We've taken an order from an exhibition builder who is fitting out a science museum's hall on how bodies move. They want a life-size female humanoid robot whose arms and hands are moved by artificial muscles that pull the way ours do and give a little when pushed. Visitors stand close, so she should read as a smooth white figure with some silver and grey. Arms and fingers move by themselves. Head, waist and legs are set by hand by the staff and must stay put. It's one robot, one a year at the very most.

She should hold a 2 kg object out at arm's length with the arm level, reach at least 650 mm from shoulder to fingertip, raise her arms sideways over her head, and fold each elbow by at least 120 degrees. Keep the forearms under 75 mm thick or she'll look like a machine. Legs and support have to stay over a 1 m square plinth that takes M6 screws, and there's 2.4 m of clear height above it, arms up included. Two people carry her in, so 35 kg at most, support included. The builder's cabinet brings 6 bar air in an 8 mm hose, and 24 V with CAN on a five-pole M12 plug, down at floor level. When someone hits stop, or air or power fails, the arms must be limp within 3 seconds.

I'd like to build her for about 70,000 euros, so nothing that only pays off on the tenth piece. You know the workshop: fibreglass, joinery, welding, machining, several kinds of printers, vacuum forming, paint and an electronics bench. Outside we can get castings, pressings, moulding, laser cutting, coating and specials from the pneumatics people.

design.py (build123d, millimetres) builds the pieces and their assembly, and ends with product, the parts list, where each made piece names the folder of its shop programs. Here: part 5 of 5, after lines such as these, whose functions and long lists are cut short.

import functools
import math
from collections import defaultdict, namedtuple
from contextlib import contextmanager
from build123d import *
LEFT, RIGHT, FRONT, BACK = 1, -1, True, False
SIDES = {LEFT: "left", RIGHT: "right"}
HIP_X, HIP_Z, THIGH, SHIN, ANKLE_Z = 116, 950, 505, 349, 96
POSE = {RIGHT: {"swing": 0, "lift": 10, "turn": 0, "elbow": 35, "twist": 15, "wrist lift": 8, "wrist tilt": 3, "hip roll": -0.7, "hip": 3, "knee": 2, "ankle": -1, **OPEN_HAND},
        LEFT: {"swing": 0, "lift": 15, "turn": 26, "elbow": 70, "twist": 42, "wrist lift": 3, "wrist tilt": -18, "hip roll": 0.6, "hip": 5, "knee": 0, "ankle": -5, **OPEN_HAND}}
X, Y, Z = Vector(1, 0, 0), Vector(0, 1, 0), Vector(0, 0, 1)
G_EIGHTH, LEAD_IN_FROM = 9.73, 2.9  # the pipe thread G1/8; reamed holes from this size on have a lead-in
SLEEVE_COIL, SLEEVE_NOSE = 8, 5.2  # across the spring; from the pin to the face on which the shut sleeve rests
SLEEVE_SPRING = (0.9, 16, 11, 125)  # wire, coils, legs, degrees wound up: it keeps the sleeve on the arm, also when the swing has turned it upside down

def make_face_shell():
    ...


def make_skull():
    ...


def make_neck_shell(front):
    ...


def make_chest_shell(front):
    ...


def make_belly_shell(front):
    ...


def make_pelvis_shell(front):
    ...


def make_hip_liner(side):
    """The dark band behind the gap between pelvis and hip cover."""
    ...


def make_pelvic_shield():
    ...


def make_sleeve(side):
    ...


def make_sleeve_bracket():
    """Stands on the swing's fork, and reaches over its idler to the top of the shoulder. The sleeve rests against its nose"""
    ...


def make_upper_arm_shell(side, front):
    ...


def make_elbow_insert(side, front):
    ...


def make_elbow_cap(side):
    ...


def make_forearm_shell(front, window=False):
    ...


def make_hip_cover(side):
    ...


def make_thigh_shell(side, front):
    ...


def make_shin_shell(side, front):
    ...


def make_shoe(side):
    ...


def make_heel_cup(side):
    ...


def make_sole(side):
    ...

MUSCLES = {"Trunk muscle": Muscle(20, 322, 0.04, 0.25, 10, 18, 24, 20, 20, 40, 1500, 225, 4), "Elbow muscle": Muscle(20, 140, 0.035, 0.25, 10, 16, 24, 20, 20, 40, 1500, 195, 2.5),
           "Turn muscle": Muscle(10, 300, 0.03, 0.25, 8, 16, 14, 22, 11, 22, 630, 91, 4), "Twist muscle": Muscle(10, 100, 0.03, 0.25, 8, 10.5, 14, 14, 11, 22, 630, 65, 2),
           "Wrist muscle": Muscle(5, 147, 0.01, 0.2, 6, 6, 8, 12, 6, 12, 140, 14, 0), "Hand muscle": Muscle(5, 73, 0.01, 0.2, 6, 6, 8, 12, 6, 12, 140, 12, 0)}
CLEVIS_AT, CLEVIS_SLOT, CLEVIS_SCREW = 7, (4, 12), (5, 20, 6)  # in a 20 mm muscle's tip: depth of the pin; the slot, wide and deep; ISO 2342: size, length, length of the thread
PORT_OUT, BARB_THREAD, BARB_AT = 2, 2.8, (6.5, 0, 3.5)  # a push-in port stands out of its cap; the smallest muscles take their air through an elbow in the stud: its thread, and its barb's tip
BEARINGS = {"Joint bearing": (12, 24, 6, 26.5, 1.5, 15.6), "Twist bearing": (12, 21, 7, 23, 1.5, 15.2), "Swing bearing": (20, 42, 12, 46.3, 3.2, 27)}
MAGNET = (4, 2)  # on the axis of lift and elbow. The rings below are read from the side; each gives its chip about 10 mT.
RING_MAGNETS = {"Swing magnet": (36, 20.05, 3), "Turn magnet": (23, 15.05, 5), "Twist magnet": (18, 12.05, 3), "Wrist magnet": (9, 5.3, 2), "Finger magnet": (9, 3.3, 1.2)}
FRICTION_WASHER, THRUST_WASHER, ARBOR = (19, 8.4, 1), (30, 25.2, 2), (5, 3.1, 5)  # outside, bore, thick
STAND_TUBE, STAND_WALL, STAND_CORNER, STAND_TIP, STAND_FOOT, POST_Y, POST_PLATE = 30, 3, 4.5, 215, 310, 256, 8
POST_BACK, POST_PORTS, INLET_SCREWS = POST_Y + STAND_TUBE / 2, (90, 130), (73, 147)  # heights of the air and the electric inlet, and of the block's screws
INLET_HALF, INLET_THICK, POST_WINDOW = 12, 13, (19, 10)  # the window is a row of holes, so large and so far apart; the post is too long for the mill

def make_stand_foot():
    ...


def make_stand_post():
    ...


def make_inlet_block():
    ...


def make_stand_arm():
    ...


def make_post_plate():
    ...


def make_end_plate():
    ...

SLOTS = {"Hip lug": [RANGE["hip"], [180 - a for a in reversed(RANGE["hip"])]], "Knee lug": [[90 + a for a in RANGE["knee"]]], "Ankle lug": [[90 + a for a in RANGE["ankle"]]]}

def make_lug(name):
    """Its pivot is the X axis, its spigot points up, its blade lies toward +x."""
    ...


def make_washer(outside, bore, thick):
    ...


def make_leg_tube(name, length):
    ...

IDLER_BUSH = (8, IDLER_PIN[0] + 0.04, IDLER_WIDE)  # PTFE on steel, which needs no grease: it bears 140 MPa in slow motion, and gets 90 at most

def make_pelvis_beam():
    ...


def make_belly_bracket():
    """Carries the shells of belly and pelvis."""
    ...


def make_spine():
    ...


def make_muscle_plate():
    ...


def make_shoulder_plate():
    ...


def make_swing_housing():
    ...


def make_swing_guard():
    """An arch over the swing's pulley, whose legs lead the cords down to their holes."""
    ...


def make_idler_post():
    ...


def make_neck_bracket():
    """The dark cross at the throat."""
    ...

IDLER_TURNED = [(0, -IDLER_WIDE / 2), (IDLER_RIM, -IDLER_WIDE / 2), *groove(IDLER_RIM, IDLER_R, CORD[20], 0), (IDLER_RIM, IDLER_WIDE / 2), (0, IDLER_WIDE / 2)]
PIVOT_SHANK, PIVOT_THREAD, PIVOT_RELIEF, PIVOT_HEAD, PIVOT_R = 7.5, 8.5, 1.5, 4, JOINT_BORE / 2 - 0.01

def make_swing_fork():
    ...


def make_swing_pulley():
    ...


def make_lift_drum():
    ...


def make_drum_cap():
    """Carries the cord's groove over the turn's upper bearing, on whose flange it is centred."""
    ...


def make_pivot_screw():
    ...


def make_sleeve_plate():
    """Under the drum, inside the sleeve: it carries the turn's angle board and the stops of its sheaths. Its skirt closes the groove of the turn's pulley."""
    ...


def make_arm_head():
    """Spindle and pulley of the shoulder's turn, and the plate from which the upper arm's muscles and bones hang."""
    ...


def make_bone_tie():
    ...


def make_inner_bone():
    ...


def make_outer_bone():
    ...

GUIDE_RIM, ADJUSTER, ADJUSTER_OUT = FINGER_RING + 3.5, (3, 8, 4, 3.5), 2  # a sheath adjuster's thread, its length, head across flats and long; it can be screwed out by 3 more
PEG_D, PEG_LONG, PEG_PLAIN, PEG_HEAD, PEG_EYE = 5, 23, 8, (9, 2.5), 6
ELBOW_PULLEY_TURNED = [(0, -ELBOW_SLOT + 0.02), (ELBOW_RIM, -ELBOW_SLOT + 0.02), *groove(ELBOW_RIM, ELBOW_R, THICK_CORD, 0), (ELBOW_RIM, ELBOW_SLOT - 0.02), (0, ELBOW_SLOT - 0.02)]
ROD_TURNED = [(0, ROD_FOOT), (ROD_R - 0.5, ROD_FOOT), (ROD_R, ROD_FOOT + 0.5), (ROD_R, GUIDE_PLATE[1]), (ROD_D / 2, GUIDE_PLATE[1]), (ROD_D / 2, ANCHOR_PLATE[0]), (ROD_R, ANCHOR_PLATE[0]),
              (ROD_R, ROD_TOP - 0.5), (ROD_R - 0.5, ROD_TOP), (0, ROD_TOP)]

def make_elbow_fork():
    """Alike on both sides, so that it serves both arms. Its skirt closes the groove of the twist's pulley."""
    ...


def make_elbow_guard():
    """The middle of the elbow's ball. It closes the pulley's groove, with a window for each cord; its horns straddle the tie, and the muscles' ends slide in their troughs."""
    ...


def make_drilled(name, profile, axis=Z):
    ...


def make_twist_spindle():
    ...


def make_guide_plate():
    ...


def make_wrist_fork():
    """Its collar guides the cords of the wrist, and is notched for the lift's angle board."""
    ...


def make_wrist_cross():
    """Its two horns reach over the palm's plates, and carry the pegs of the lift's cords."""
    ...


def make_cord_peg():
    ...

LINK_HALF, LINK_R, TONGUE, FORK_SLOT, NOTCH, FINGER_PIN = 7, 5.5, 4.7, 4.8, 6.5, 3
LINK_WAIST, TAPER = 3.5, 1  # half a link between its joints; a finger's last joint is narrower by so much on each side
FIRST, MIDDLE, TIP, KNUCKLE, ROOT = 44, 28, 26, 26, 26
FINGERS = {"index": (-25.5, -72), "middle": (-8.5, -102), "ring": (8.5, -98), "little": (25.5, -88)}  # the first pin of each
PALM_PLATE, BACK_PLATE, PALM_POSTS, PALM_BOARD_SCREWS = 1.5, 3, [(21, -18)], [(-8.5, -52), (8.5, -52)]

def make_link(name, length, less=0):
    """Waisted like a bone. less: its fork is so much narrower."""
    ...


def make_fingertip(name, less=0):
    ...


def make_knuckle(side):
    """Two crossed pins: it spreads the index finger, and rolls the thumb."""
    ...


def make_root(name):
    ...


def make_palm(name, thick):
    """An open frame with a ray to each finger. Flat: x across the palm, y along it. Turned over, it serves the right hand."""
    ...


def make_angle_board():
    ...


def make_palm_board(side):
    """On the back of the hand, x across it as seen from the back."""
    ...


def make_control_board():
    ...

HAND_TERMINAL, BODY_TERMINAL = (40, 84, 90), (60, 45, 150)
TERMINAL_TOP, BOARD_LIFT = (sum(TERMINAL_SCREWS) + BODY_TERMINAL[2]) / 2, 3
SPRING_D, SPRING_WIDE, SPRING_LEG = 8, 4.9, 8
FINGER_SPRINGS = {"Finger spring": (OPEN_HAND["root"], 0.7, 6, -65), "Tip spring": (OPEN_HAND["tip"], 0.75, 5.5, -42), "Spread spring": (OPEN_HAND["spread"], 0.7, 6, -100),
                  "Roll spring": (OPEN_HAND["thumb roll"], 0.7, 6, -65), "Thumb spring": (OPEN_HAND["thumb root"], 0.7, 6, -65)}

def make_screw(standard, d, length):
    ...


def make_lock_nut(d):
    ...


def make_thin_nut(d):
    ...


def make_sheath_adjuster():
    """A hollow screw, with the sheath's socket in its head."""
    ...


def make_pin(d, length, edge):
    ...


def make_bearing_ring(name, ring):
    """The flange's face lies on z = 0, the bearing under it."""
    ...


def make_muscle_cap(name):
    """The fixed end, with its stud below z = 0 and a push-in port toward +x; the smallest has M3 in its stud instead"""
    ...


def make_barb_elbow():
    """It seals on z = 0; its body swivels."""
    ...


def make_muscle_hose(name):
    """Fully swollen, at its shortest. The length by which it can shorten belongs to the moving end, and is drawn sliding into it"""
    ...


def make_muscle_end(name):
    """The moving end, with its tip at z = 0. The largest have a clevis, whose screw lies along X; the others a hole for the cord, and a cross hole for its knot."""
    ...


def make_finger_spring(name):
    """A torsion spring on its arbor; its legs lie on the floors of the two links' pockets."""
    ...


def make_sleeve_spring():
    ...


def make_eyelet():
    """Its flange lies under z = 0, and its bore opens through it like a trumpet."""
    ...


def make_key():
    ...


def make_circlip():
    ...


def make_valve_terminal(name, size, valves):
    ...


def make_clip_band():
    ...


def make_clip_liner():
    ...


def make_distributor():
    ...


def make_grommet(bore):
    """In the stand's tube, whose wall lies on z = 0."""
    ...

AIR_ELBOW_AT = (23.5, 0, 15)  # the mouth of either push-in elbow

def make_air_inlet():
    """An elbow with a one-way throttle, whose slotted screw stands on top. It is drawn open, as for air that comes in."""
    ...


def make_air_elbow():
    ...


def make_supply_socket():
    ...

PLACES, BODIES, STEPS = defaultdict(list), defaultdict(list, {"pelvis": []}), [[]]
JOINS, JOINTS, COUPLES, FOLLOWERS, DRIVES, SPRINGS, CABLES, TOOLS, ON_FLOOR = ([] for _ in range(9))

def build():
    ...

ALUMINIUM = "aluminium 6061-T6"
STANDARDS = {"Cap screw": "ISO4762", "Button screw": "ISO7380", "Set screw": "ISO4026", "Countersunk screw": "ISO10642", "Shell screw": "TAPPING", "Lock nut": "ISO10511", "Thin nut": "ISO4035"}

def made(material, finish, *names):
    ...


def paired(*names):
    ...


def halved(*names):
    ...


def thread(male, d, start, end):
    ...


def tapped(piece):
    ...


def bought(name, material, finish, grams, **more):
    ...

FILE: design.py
def parts_list():
    pieces = {
        **made("mild steel S235", "#2a2624 paint", "Stand foot", "Stand post", "Stand arm", "Post plate", "End plate"),
        **made(ALUMINIUM, "aluminium", "Pelvis beam", "Belly bracket", "Thigh tube", "Shin tube", "Muscle plate", "Shoulder plate", "Swing housing", "Lift drum",
               "Drum cap", "Sleeve plate", "Idler post"),
        **made("aluminium 7075-T6", "aluminium", "Pin lug", *SLOTS, "Swing fork", "Swing pulley", "Arm head", "Guide plate"),
        **made("aluminium 7075-T6", "#3a3d3c anodised aluminium", "Elbow pulley", "Twist spindle", "Wrist fork"),
        **made(ALUMINIUM, "#a4a6ab anodised aluminium", "Bone tie", "Inner bone", "Outer bone", "Elbow fork"),
        **made("alloy steel 42CrMo4", "blackened steel", "Forearm rod"), **made("phosphor bronze", "bronze", "Idler"),
        **made(ALUMINIUM, "#232325 anodised aluminium", "Spine", "Neck bracket", "Inlet block"),
        **made(ALUMINIUM, "#8b8379 anodised aluminium", "Wrist cross", "Back plate", "Palm plate", "Finger root", "Index root", *paired("Knuckle"), "First link", "Middle link", "Fingertip", "Thumb tip"),
        **made("stainless steel 303", "stainless steel", "Pivot screw", "Cord peg"), **made("acetal (POM)", "white plastic", "Thrust washer"), **made("phenolic laminate", "brown plastic", "Friction washer"),
        **made("FR4", "#2b2622 plastic", "Angle board", *paired("Palm board")), **made("FR4", "green plastic", "Control board"),
        **made("PA12", "white paint", "Face", "Skull", *halved("Neck", "Chest", "Belly", "Pelvis"), *paired(*halved("Upper arm", "Thigh", "Shin"), "Sleeve", "Shoe", "Heel cup"),
               "Sleeve bracket", "Elbow cap right", "Forearm front right", "Forearm back right"),
        **made("PA12", "#b4b6bc paint", "Pelvic shield", *paired("Hip cover"), "Forearm front left", "Forearm back left", "Elbow insert left", "Elbow insert back", "Elbow cap left", "Elbow guard left"),
        **made("PA12", "grey paint", *paired("Sole")), **made("PA12", "#55585a paint", "Elbow insert right", "Elbow guard right", *paired("Hip liner")), **made("PA12", "dark grey plastic", "Swing guard"),
        "Hand valve terminal": bought("valve terminal, 32 fast 2/2 valves 24 V 0.5 W, 16 non-return valves from outlet to supply, 5 pressure sensors, 2 mm outlets", "aluminium", "dark grey plastic", 950,
                                      threads=tapped("Hand valve terminal")),
        "Body valve terminal": bought("valve terminal, 20 fast 2/2 valves 24 V 1.25 W, 100 l/min, 10 non-return valves from outlet to supply, 10 pressure sensors, 4 mm outlets", "aluminium", "dark grey plastic", 1500,
                                      threads=tapped("Body valve terminal")),
        "Distributor": bought("push-in distributor, one 8 mm to two 6 mm and two 4 mm hoses", "PBT-GF30", "dark grey plastic", 25),
        "Air inlet": bought("one-way flow control valve G1/8, push-in elbow for 8 mm tube, swivelling, free from tube to thread, throttled from thread to tube, slotted screw, 10 bar", "brass", "nickel", 35, threads=[thread(True, G_EIGHTH, (0, 0, 0), (0, 0, -6))]),
        "Air elbow": bought("push-in elbow G1/8, 8 mm tube, swivelling, 10 bar", "PBT-GF30", "dark grey plastic", 14, threads=[thread(True, G_EIGHTH, (0, 0, 0), (0, 0, -6))]),
        "Barb elbow": bought("barbed elbow M3 with sealing ring, for 2 x 1.2 tube, swivelling, 10 bar", "brass", "nickel", 0.9, threads=[thread(True, 3, (0, 0, 0), (0, 0, -BARB_THREAD))]),
        "Sheath adjuster": bought("Bowden adjusting screw M3 x 8, hollow, for a 2 mm sheath", "brass", "nickel", 0.7, threads=[thread(True, ADJUSTER[0], (0, 0, 0), (0, 0, -ADJUSTER[1]))]),
        "Clevis screw": bought("slotted headless screw with shank M5 x 20, ISO 2342, steel 45H", "steel", "blackened steel", 2.8,
                               threads=[thread(True, CLEVIS_SCREW[0], (0, 0, CLEVIS_SCREW[2] - CLEVIS_SCREW[1]), (0, 0, -CLEVIS_SCREW[1]))]),
        "P-clip band": bought("P-clip 12 mm, band 12 wide, rubber-lined steel, M5", "zinc steel", "zinc steel", 5.9),
        "P-clip liner": bought("P-clip 12 mm, band 12 wide, rubber-lined steel, M5", "rubber", "black rubber", 1.3, flexible=True),
        "Floor screw": bought("cap screw M6 for a floor anchor, stainless A2", "stainless steel 304", "stainless steel", 9),
        "Sleeve spring": bought("torsion spring, wire {}, {outside} outside, {} coils, legs {}, wound up {} degrees as fitted".format(*SLEEVE_SPRING, outside=SLEEVE_COIL), "spring steel", "steel", 1.9),
        "Supply socket": bought("panel socket M12 x 1, 5 poles, 24 V 4 A and CAN", "brass", "nickel", 14, threads=[thread(True, 12, (0, 0, 0), (0, 0, -6))]),
        "Key": bought("parallel key DIN6885 A 6 x 6 x 14, steel C45", "steel C45", "steel", 3.6), "Circlip": bought("shaft circlip DIN 471 20 x 1.2, groove 19 x 1.3", "spring steel", "blackened steel", 1.3),
        "Magnet": bought("disc magnet 4 x 2, NdFeB, magnetised across", "steel", "nickel", 0.18),
        **{name: bought(f"ring magnet {d} x {bore:.1f} x {high}, NdFeB, magnetised across", "steel", "nickel", round(0.0058 * (d * d - bore * bore) * high, 1)) for name, (d, bore, high) in RING_MAGNETS.items()},
        "Idler bush": bought("wrapped dry plain bush 6 x 8 x 5, ISO 3547, steel-backed PTFE", "steel", "steel", 0.8),
        "Cord eyelet": bought("flanged ceramic yarn eyelet 4 x 4, bore 1.5, polished alumina", "ceramic", "white ceramic", 0.26),
        "Turn washer": bought("washer 6.4 x 15 x 1.6, stainless A2", "stainless steel 304", "stainless steel", 1.7),
        "Arbor": bought("round spacer M3 x 5, bore 3.1, outside 5, nylon", "PA6", "black plastic", 0.07),
        "Grommet": bought("thin-walled grommet for a 20 hole in a 3 wall, bore 17", "rubber", "black rubber", 0.9, flexible=True),
        "Blanking plug": bought("blind grommet for a 20 hole in a 3 wall", "rubber", "black rubber", 2.5, flexible=True),
        "Spacer M2x5": bought("round spacer M2 x 5, bore 2.2, outside 4, nylon", "PA6", "black plastic", 0.05),
        "Spacer M3x3": bought("round spacer M3 x 3, bore 3.2, outside 6, nylon", "PA6", "black plastic", 0.07),
        "Palm post": bought("round spacer M2.5 x 14, bore 2.7, outside 5, brass", "brass", "nickel", 1.6),
        **{name: bought(f"torsion spring, wire {wire}, {SPRING_D} outside, {coils} coils, legs {SPRING_LEG}, wound up {angle - free} degrees as fitted", "spring steel", "steel", 0.08 * coils, flexible=True)
           for name, (angle, wire, coils, free) in FINGER_SPRINGS.items()},
        **{f"{name} {ring} ring": bought(f"{kind} {size[0]} x {size[1]} x {size[2]}", "bearing steel 100Cr6", "steel", grams * share)
           for (name, size), kind, grams in zip(BEARINGS.items(), ("flanged ball bearing F6901-2Z", "flanged ball bearing F63801-2Z", "ball bearing with snap ring 6004-2ZNR"), (12, 9, 72))
           for ring, share in (("outer", 0.6), ("inner", 0.4))}}
    for kind, m in MUSCLES.items():
        name = f"pneumatic muscle actuator {m.bore} x {m.length / (1 + m.stretch):.0f}, {m.pull} N at 6 bar, " + ("push-in port for 4 mm hose" if m.bore > 5 else "M3 port")
        port = [] if m.bore > 5 else [thread(False, 3, (0, 0, -m.stud_long), (0, 0, 4 - m.stud_long))]
        pieces[f"{kind} cap"] = bought(name, "aluminium", "aluminium", 0.25 * m.grams, threads=[thread(True, m.stud, (0, 0, 0), (0, 0, -m.stud_long)), *port])
        pieces[f"{kind} hose"] = bought(name, "rubber CR", "black rubber", 0.3 * m.grams)
        pieces[f"{kind} end"] = bought(name, "aluminium", "aluminium", 0.45 * m.grams)
        if m.bore == 20:
            d, length, threaded = CLEVIS_SCREW
            pieces[f"{kind} end"]["threads"] = [thread(False, d, (threaded - length / 2, 0, -CLEVIS_AT), (-m.cap / 2, 0, -CLEVIS_AT))]
    for name in PLACES:
        kind, _, size = name.rpartition(" ")
        if kind in STANDARDS:
            pieces[name] = {"bought": f"{STANDARDS[kind]} {size}"}
        if kind == "Dowel":
            d, length = map(int, size.split("x"))
            pieces[name] = bought(f"hardened dowel pin {d} m6 x {length}, steel, ISO 8734", "hardened steel, 60 HRC", "steel", round(0.0059 * d * d * length, 2))
    for name in paired("Forearm back", "Elbow guard"):  # the same piece serves both arms
        pieces[name]["folder"] = pieces[name]["folder"].rpartition("_")[0]
    for name in [*paired("Thigh back", "Shin back", "Hip cover", "Upper arm back", "Forearm back"), "Neck back", "Chest back", "Pelvis back"]:
        pieces[name]["inside"] = "#45484a paint"
    pieces["Pivot screw"]["threads"] = [thread(True, 6, (0, 0, -PIVOT_SHANK - PIVOT_RELIEF), (0, 0, -PIVOT_SHANK - PIVOT_THREAD))]
    pieces["Cord peg"]["threads"] = [thread(True, PEG_D, (0, 0, -PEG_PLAIN), (0, 0, -PEG_LONG))]
    for name in ("Lift drum", "Elbow pulley", "Wrist cross", "Back plate"):
        pieces[name]["threads"] = tapped(name)
    return pieces


def gesture(side, fist=None, **angles):
    """Moves of one arm to the given angles; fist: how far its hand closes, from 0 to 1."""
    word, pose = SIDES[side], POSE[side]
    moves = {f"{word} {axis.replace('_', ' ')}": angle - pose[axis.replace("_", " ")] for axis, angle in angles.items()}
    if fist is not None:
        moves.update({f"{word} {digit} {axis}": fist * by for digit in FINGERS for axis, by in (("root", 50), ("middle", 55))})
        moves.update({f"{word} thumb roll": fist * 48, f"{word} thumb root": fist * -25, f"{word} thumb tip": fist * 20, f"{word} index spread": (1 - fist) * 6})
    return moves


SHOW = [{"move": {**gesture(RIGHT, 0, swing=55, lift=16, elbow=35, twist=-20), **gesture(LEFT, 0, swing=20, lift=45, turn=0, elbow=80)}, "seconds": 1.4},
        {"move": {**gesture(RIGHT, 1, wrist_lift=15), **gesture(LEFT, swing=45, lift=65, turn=-40, elbow=90, twist=-20)}, "seconds": 1},
        {"move": {**gesture(RIGHT, swing=30, turn=20, elbow=95, twist=20, wrist_tilt=-12), **gesture(LEFT, turn=-5, wrist_tilt=15, wrist_lift=15)}, "seconds": 1.1},
        {"move": {**gesture(RIGHT, 0, swing=70, turn=0, elbow=30, wrist_tilt=10), **gesture(LEFT, 1, turn=-40, wrist_tilt=-15)}, "seconds": 1.2}]
SHOW.append({"move": {name: 0 for part in SHOW for name in part["move"]}, "seconds": 1.5})


def placed(name, piece):
    return [at * piece for at in PLACES[name]]


if __name__ == "__main__":
    build()
    assembly = Compound(children=[
        *placed("Stand foot", make_stand_foot()),  # Stand foot
        *placed("Stand post", make_stand_post()),  # Stand post
        *placed("Stand arm", make_stand_arm()),  # Stand arm
        *placed("Post plate", make_post_plate()),  # Post plate
        *placed("End plate", make_end_plate()),  # End plate
        *placed("Inlet block", make_inlet_block()),  # Inlet block
        *placed("Pelvis beam", make_pelvis_beam()),  # Pelvis beam
        *placed("Belly bracket", make_belly_bracket()),  # Belly bracket
        *placed("Thrust washer", make_washer(*THRUST_WASHER)),  # Thrust washer
        *placed("Friction washer", make_washer(*FRICTION_WASHER)),  # Friction washer
        *placed("Pin lug", make_lug("Pin lug")),  # Pin lug
        *placed("Hip lug", make_lug("Hip lug")),  # Hip lug
        *placed("Knee lug", make_lug("Knee lug")),  # Knee lug
        *placed("Ankle lug", make_lug("Ankle lug")),  # Ankle lug
        *placed("Thigh tube", make_leg_tube("Thigh tube", THIGH)),  # Thigh tube
        *placed("Shin tube", make_leg_tube("Shin tube", SHIN)),  # Shin tube
        *placed("Spine", make_spine()),  # Spine
        *placed("Muscle plate", make_muscle_plate()),  # Muscle plate
        *placed("Shoulder plate", make_shoulder_plate()),  # Shoulder plate
        *placed("Neck bracket", make_neck_bracket()),  # Neck bracket
        *placed("Swing housing", make_swing_housing()),  # Swing housing
        *placed("Swing fork", make_swing_fork()),  # Swing fork
        *placed("Swing pulley", make_swing_pulley()),  # Swing pulley
        *placed("Idler", make_drilled("Idler", IDLER_TURNED)),  # Idler
        *placed("Idler post", make_idler_post()),  # Idler post
        *placed("Swing guard", make_swing_guard()),  # Swing guard
        *placed("Lift drum", make_lift_drum()),  # Lift drum
        *placed("Drum cap", make_drum_cap()),  # Drum cap
        *placed("Pivot screw", make_pivot_screw()),  # Pivot screw
        *placed("Sleeve plate", make_sleeve_plate()),  # Sleeve plate
        *placed("Arm head", make_arm_head()),  # Arm head
        *placed("Bone tie", make_bone_tie()),  # Bone tie
        *placed("Inner bone", make_inner_bone()),  # Inner bone
        *placed("Outer bone", make_outer_bone()),  # Outer bone
        *placed("Elbow fork", make_elbow_fork()),  # Elbow fork
        *placed("Elbow pulley", make_drilled("Elbow pulley", ELBOW_PULLEY_TURNED, X)),  # Elbow pulley
        *placed("Elbow guard left", make_elbow_guard()),  # Elbow guard left
        *placed("Elbow guard right", make_elbow_guard()),  # Elbow guard right
        *placed("Twist spindle", make_twist_spindle()),  # Twist spindle
        *placed("Forearm rod", make_drilled("Forearm rod", ROD_TURNED)),  # Forearm rod
        *placed("Guide plate", make_guide_plate()),  # Guide plate
        *placed("Wrist fork", make_wrist_fork()),  # Wrist fork
        *placed("Wrist cross", make_wrist_cross()),  # Wrist cross
        *placed("Cord peg", make_cord_peg()),  # Cord peg
        *placed("Back plate", make_palm("Back plate", BACK_PLATE)),  # Back plate
        *placed("Palm plate", make_palm("Palm plate", PALM_PLATE)),  # Palm plate
        *placed("Finger root", make_root("Finger root")),  # Finger root
        *placed("Index root", make_root("Index root")),  # Index root
        *placed("Knuckle left", make_knuckle(LEFT)),  # Knuckle left
        *placed("Knuckle right", make_knuckle(RIGHT)),  # Knuckle right
        *placed("First link", make_link("First link", FIRST)),  # First link
        *placed("Middle link", make_link("Middle link", MIDDLE, TAPER)),  # Middle link
        *placed("Fingertip", make_fingertip("Fingertip", TAPER)),  # Fingertip
        *placed("Thumb tip", make_fingertip("Thumb tip")),  # Thumb tip
        *placed("Angle board", make_angle_board()),  # Angle board
        *placed("Palm board left", make_palm_board(LEFT)),  # Palm board left
        *placed("Palm board right", make_palm_board(RIGHT)),  # Palm board right
        *placed("Control board", make_control_board()),  # Control board
        *placed("Face", make_face_shell()),  # Face
        *placed("Skull", make_skull()),  # Skull
        *placed("Pelvic shield", make_pelvic_shield()),  # Pelvic shield
        *placed("Neck front", make_neck_shell(FRONT)),  # Neck front
        *placed("Neck back", make_neck_shell(BACK)),  # Neck back
        *placed("Chest front", make_chest_shell(FRONT)),  # Chest front
        *placed("Chest back", make_chest_shell(BACK)),  # Chest back
        *placed("Belly front", make_belly_shell(FRONT)),  # Belly front
        *placed("Belly back", make_belly_shell(BACK)),  # Belly back
        *placed("Pelvis front", make_pelvis_shell(FRONT)),  # Pelvis front
        *placed("Pelvis back", make_pelvis_shell(BACK)),  # Pelvis back
        *placed("Sleeve left", make_sleeve(LEFT)),  # Sleeve left
        *placed("Sleeve right", make_sleeve(RIGHT)),  # Sleeve right
        *placed("Sleeve bracket", make_sleeve_bracket()),  # Sleeve bracket
        *placed("Upper arm front left", make_upper_arm_shell(LEFT, FRONT)),  # Upper arm front left
        *placed("Upper arm back left", make_upper_arm_shell(LEFT, BACK)),  # Upper arm back left
        *placed("Upper arm front right", make_upper_arm_shell(RIGHT, FRONT)),  # Upper arm front right
        *placed("Upper arm back right", make_upper_arm_shell(RIGHT, BACK)),  # Upper arm back right
        *placed("Forearm front left", make_forearm_shell(FRONT)),  # Forearm front left
        *placed("Forearm back left", make_forearm_shell(BACK)),  # Forearm back left
        *placed("Forearm front right", make_forearm_shell(FRONT, True)),  # Forearm front right
        *placed("Forearm back right", make_forearm_shell(BACK)),  # Forearm back right
        *placed("Thigh front left", make_thigh_shell(LEFT, FRONT)),  # Thigh front left
        *placed("Thigh back left", make_thigh_shell(LEFT, BACK)),  # Thigh back left
        *placed("Thigh front right", make_thigh_shell(RIGHT, FRONT)),  # Thigh front right
        *placed("Thigh back right", make_thigh_shell(RIGHT, BACK)),  # Thigh back right
        *placed("Shin front left", make_shin_shell(LEFT, FRONT)),  # Shin front left
        *placed("Shin back left", make_shin_shell(LEFT, BACK)),  # Shin back left
        *placed("Shin front right", make_shin_shell(RIGHT, FRONT)),  # Shin front right
        *placed("Shin back right", make_shin_shell(RIGHT, BACK)),  # Shin back right
        *placed("Elbow insert left", make_elbow_insert(LEFT, FRONT)),  # Elbow insert left
        *placed("Elbow insert back", make_elbow_insert(LEFT, BACK)),  # Elbow insert back
        *placed("Elbow insert right", make_elbow_insert(RIGHT, FRONT)),  # Elbow insert right
        *placed("Elbow cap left", make_elbow_cap(LEFT)),  # Elbow cap left
        *placed("Elbow cap right", make_elbow_cap(RIGHT)),  # Elbow cap right
        *placed("Hip cover left", make_hip_cover(LEFT)),  # Hip cover left
        *placed("Hip cover right", make_hip_cover(RIGHT)),  # Hip cover right
        *placed("Hip liner left", make_hip_liner(LEFT)),  # Hip liner left
        *placed("Hip liner right", make_hip_liner(RIGHT)),  # Hip liner right
        *placed("Shoe left", make_shoe(LEFT)),  # Shoe left
        *placed("Shoe right", make_shoe(RIGHT)),  # Shoe right
        *placed("Heel cup left", make_heel_cup(LEFT)),  # Heel cup left
        *placed("Heel cup right", make_heel_cup(RIGHT)),  # Heel cup right
        *placed("Sole left", make_sole(LEFT)),  # Sole left
        *placed("Sole right", make_sole(RIGHT)),  # Sole right

        *placed("Trunk muscle cap", make_muscle_cap("Trunk muscle")),  # Trunk muscle cap
        *placed("Trunk muscle hose", make_muscle_hose("Trunk muscle")),  # Trunk muscle hose
        *placed("Trunk muscle end", make_muscle_end("Trunk muscle")),  # Trunk muscle end
        *placed("Elbow muscle cap", make_muscle_cap("Elbow muscle")),  # Elbow muscle cap
        *placed("Elbow muscle hose", make_muscle_hose("Elbow muscle")),  # Elbow muscle hose
        *placed("Elbow muscle end", make_muscle_end("Elbow muscle")),  # Elbow muscle end
        *placed("Turn muscle cap", make_muscle_cap("Turn muscle")),  # Turn muscle cap
        *placed("Turn muscle hose", make_muscle_hose("Turn muscle")),  # Turn muscle hose
        *placed("Turn muscle end", make_muscle_end("Turn muscle")),  # Turn muscle end
        *placed("Twist muscle cap", make_muscle_cap("Twist muscle")),  # Twist muscle cap
        *placed("Twist muscle hose", make_muscle_hose("Twist muscle")),  # Twist muscle hose
        *placed("Twist muscle end", make_muscle_end("Twist muscle")),  # Twist muscle end
        *placed("Wrist muscle cap", make_muscle_cap("Wrist muscle")),  # Wrist muscle cap
        *placed("Wrist muscle hose", make_muscle_hose("Wrist muscle")),  # Wrist muscle hose
        *placed("Wrist muscle end", make_muscle_end("Wrist muscle")),  # Wrist muscle end
        *placed("Hand muscle cap", make_muscle_cap("Hand muscle")),  # Hand muscle cap
        *placed("Hand muscle hose", make_muscle_hose("Hand muscle")),  # Hand muscle hose
        *placed("Hand muscle end", make_muscle_end("Hand muscle")),  # Hand muscle end
        *placed("Joint bearing outer ring", make_bearing_ring("Joint bearing", "outer")),  # Joint bearing outer ring
        *placed("Joint bearing inner ring", make_bearing_ring("Joint bearing", "inner")),  # Joint bearing inner ring
        *placed("Twist bearing outer ring", make_bearing_ring("Twist bearing", "outer")),  # Twist bearing outer ring
        *placed("Twist bearing inner ring", make_bearing_ring("Twist bearing", "inner")),  # Twist bearing inner ring
        *placed("Swing bearing outer ring", make_bearing_ring("Swing bearing", "outer")),  # Swing bearing outer ring
        *placed("Swing bearing inner ring", make_bearing_ring("Swing bearing", "inner")),  # Swing bearing inner ring
        *placed("Finger spring", make_finger_spring("Finger spring")),  # Finger spring
        *placed("Tip spring", make_finger_spring("Tip spring")),  # Tip spring
        *placed("Spread spring", make_finger_spring("Spread spring")),  # Spread spring
        *placed("Roll spring", make_finger_spring("Roll spring")),  # Roll spring
        *placed("Thumb spring", make_finger_spring("Thumb spring")),  # Thumb spring
        *placed("Swing magnet", make_washer(*RING_MAGNETS["Swing magnet"])),  # Swing magnet
        *placed("Turn magnet", make_washer(*RING_MAGNETS["Turn magnet"])),  # Turn magnet
        *placed("Twist magnet", make_washer(*RING_MAGNETS["Twist magnet"])),  # Twist magnet
        *placed("Wrist magnet", make_washer(*RING_MAGNETS["Wrist magnet"])),  # Wrist magnet
        *placed("Finger magnet", make_washer(*RING_MAGNETS["Finger magnet"])),  # Finger magnet
        *placed("Hand valve terminal", make_valve_terminal("Hand valve terminal", HAND_TERMINAL, 8)),  # Hand valve terminal
        *placed("Body valve terminal", make_valve_terminal("Body valve terminal", BODY_TERMINAL, 10)),  # Body valve terminal
        *placed("Distributor", make_distributor()),  # Distributor
        *placed("Air inlet", make_air_inlet()),  # Air inlet
        *placed("Air elbow", make_air_elbow()),  # Air elbow
        *placed("Barb elbow", make_barb_elbow()),  # Barb elbow
        *placed("Sheath adjuster", make_sheath_adjuster()),  # Sheath adjuster
        *placed("Clevis screw", make_screw("ISO2342", *CLEVIS_SCREW[:2])),  # Clevis screw
        *placed("Supply socket", make_supply_socket()),  # Supply socket
        *placed("Key", make_key()),  # Key
        *placed("Circlip", make_circlip()),  # Circlip
        *placed("Magnet", make_pin(*MAGNET, 0.1)),  # Magnet
        *placed("Grommet", make_grommet(17)),  # Grommet
        *placed("Blanking plug", make_grommet(0)),  # Blanking plug
        *placed("P-clip band", make_clip_band()),  # P-clip band
        *placed("P-clip liner", make_clip_liner()),  # P-clip liner
        *placed("Sleeve spring", make_sleeve_spring()),  # Sleeve spring
        *placed("Floor screw", make_screw("ISO4762", 6, STAND_TUBE)),  # Floor screw
        *placed("Idler bush", make_washer(*IDLER_BUSH)),  # Idler bush
        *placed("Cord eyelet", make_eyelet()),  # Cord eyelet
        *placed("Arbor", make_washer(*ARBOR)),  # Arbor
        *placed("Turn washer", make_washer(15, 6.4, 1.6)),  # Turn washer
        *placed("Spacer M2x5", make_washer(4, 2.2, 5)),  # Spacer M2x5
        *placed("Spacer M3x3", make_washer(6, 3.2, BOARD_LIFT)),  # Spacer M3x3
        *placed("Palm post", make_washer(5, 2.7, 2 * LINK_HALF)),  # Palm post
        *placed("Button screw M2.5x18", make_screw("ISO7380", 2.5, 18)),  # Button screw M2.5x18
        *placed("Button screw M6x12", make_screw("ISO7380", 6, 12)),  # Button screw M6x12
        *placed("Button screw M8x35", make_screw("ISO7380", 8, 35)),  # Button screw M8x35
        *placed("Cap screw M2x3", make_screw("ISO4762", 2, 3)),  # Cap screw M2x3
        *placed("Cap screw M2x5", make_screw("ISO4762", 2, 5)),  # Cap screw M2x5
        *placed("Cap screw M2x10", make_screw("ISO4762", 2, 10)),  # Cap screw M2x10
        *placed("Cap screw M3x8", make_screw("ISO4762", 3, 8)),  # Cap screw M3x8
        *placed("Cap screw M3x10", make_screw("ISO4762", 3, 10)),  # Cap screw M3x10
        *placed("Cap screw M4x12", make_screw("ISO4762", 4, 12)),  # Cap screw M4x12
        *placed("Cap screw M4x16", make_screw("ISO4762", 4, 16)),  # Cap screw M4x16
        *placed("Cap screw M4x25", make_screw("ISO4762", 4, 25)),  # Cap screw M4x25
        *placed("Cap screw M4x35", make_screw("ISO4762", 4, 35)),  # Cap screw M4x35
        *placed("Cap screw M5x12", make_screw("ISO4762", 5, 12)),  # Cap screw M5x12
        *placed("Cap screw M5x16", make_screw("ISO4762", 5, 16)),  # Cap screw M5x16
        *placed("Cap screw M5x35", make_screw("ISO4762", 5, 35)),  # Cap screw M5x35
        *placed("Cap screw M6x16", make_screw("ISO4762", 6, 16)),  # Cap screw M6x16
        *placed("Countersunk screw M3x12", make_screw("ISO10642", 3, 12)),  # Countersunk screw M3x12
        *placed("Dowel 3x12", make_pin(3, 12, 0.3)),  # Dowel 3x12
        *placed("Dowel 3x14", make_pin(3, 14, 0.3)),  # Dowel 3x14
        *placed("Dowel 3x30", make_pin(3, 30, 0.3)),  # Dowel 3x30
        *placed("Dowel 4x16", make_pin(4, 16, 0.4)),  # Dowel 4x16
        *placed("Dowel 4x30", make_pin(4, 30, 0.4)),  # Dowel 4x30
        *placed("Dowel 5x10", make_pin(5, 10, 0.5)),  # Dowel 5x10
        *placed("Dowel 5x18", make_pin(5, 18, 0.5)),  # Dowel 5x18
        *placed("Dowel 6x16", make_pin(6, 16, 0.6)),  # Dowel 6x16
        *placed("Dowel 6x20", make_pin(6, 20, 0.6)),  # Dowel 6x20
        *placed("Lock nut M4", make_lock_nut(4)),  # Lock nut M4
        *placed("Lock nut M8", make_lock_nut(8)),  # Lock nut M8
        *placed("Thin nut M3", make_thin_nut(3)),  # Thin nut M3
        *placed("Thin nut M5", make_thin_nut(5)),  # Thin nut M5
        *placed("Thin nut M8", make_thin_nut(8)),  # Thin nut M8
        *placed("Thin nut M10x1.25", make_thin_nut(10)),  # Thin nut M10x1.25
        *placed("Set screw M6x12", make_screw("ISO4026", 6, 12)),  # Set screw M6x12
        *placed("Shell screw 2.9x9.5", make_screw("TAPPING", 2.9, 9.5)),  # Shell screw 2.9x9.5
        *placed("Shell screw 2.9x13", make_screw("TAPPING", 2.9, 13)),  # Shell screw 2.9x13
        *placed("Shell screw 2.9x22", make_screw("TAPPING", 2.9, 22)),  # Shell screw 2.9x22
        *placed("Shell screw 2.9x32", make_screw("TAPPING", 2.9, 32)),  # Shell screw 2.9x32
        *placed("Shell screw 2.9x50", make_screw("TAPPING", 2.9, 50)),  # Shell screw 2.9x50
        *placed("Shell screw 4.2x19", make_screw("TAPPING", 4.2, 19)),  # Shell screw 4.2x19
        *placed("Shell screw 4.2x25", make_screw("TAPPING", 4.2, 25)),  # Shell screw 4.2x25
        *placed("Shell screw 4.2x38", make_screw("TAPPING", 4.2, 38)),  # Shell screw 4.2x38
        *placed("Shell screw 4.2x45", make_screw("TAPPING", 4.2, 45)),  # Shell screw 4.2x45
        *placed("Shell screw 4.2x60", make_screw("TAPPING", 4.2, 60)),  # Shell screw 4.2x60
    ])
    product = {
        "name": "ZAR 6 humanoid muscle robot", "yearly": 1, "pieces": parts_list(), "bodies": dict(BODIES), "joins": JOINS, "joints": JOINTS, "couples": COUPLES, "drives": DRIVES,
        "followers": FOLLOWERS, "springs": SPRINGS, "tools": TOOLS, "order": STEPS[0], "stands": False, "mounted": ON_FLOOR,
        # Supplies, from a cabinet of their own, at the post's foot: air at 6 bar by an 8 mm hose; 24 V (fused at 3.15 A) and the CAN bus by one cable, looped through the four control boards.
        # The stop button at the cabinet cuts the 24 V, which shuts every fill valve, and drops a 3/2 dump valve, which vents the supply hose. Each muscle then empties
        #   through its non-return valve and the one-way throttle at the post's inlet: in some two seconds the arms sink, the hands open, and no cord is under load. The same happens when power or air fails, or is shut off for service.
        # 24 V valve rail: from each board's fuse (1.5 A) and its four DRV8860 drivers, by a flat cable, to its terminal's valves, one to fill and one to vent each muscle:
        #   20 of 52 mA in each thigh, for shoulder, elbow and twist (4 mm hoses); 32 of 21 mA in each side of the chest, for wrist and fingers (2 mm hoses in two sleeves).
        #   A muscle's two valves are never open together, so the supply gives 1.8 A at most. The last board's jumper ends the bus with 120 ohms.
        # 5 V rail: from each board's converter, 0.5 A, to its controller and the sensors. The angle boards of swing, lift, turn, elbow and twist go by one loom to
        #   the analogue inputs of that side's thigh board; those of the wrist's lift and tilt (as PWM) and of the fingers to the palm board, and that by SPI to the chest's board.
        #   Pressure sensors: I2C, in the flat cable. Only the thumb's root has no angle sensor: its muscle's pressure sets the grip.
        "cables": CABLES,
        "show": SHOW,
        "spec": {"grams": 28000,
                 "volts": 24, "flows": [{"of": "air", "bar": 6, "in": [AIR_ELBOW_AT[0] - 2, POST_BACK + INLET_THICK + AIR_ELBOW_AT[2], POST_PORTS[0]],
                                         "out": [0, POST_BACK - AIR_ELBOW_AT[2], POST_PORTS[0] + AIR_ELBOW_AT[0] - 2], "bore": 5}]}}  # the inlet; hoses lead on from there
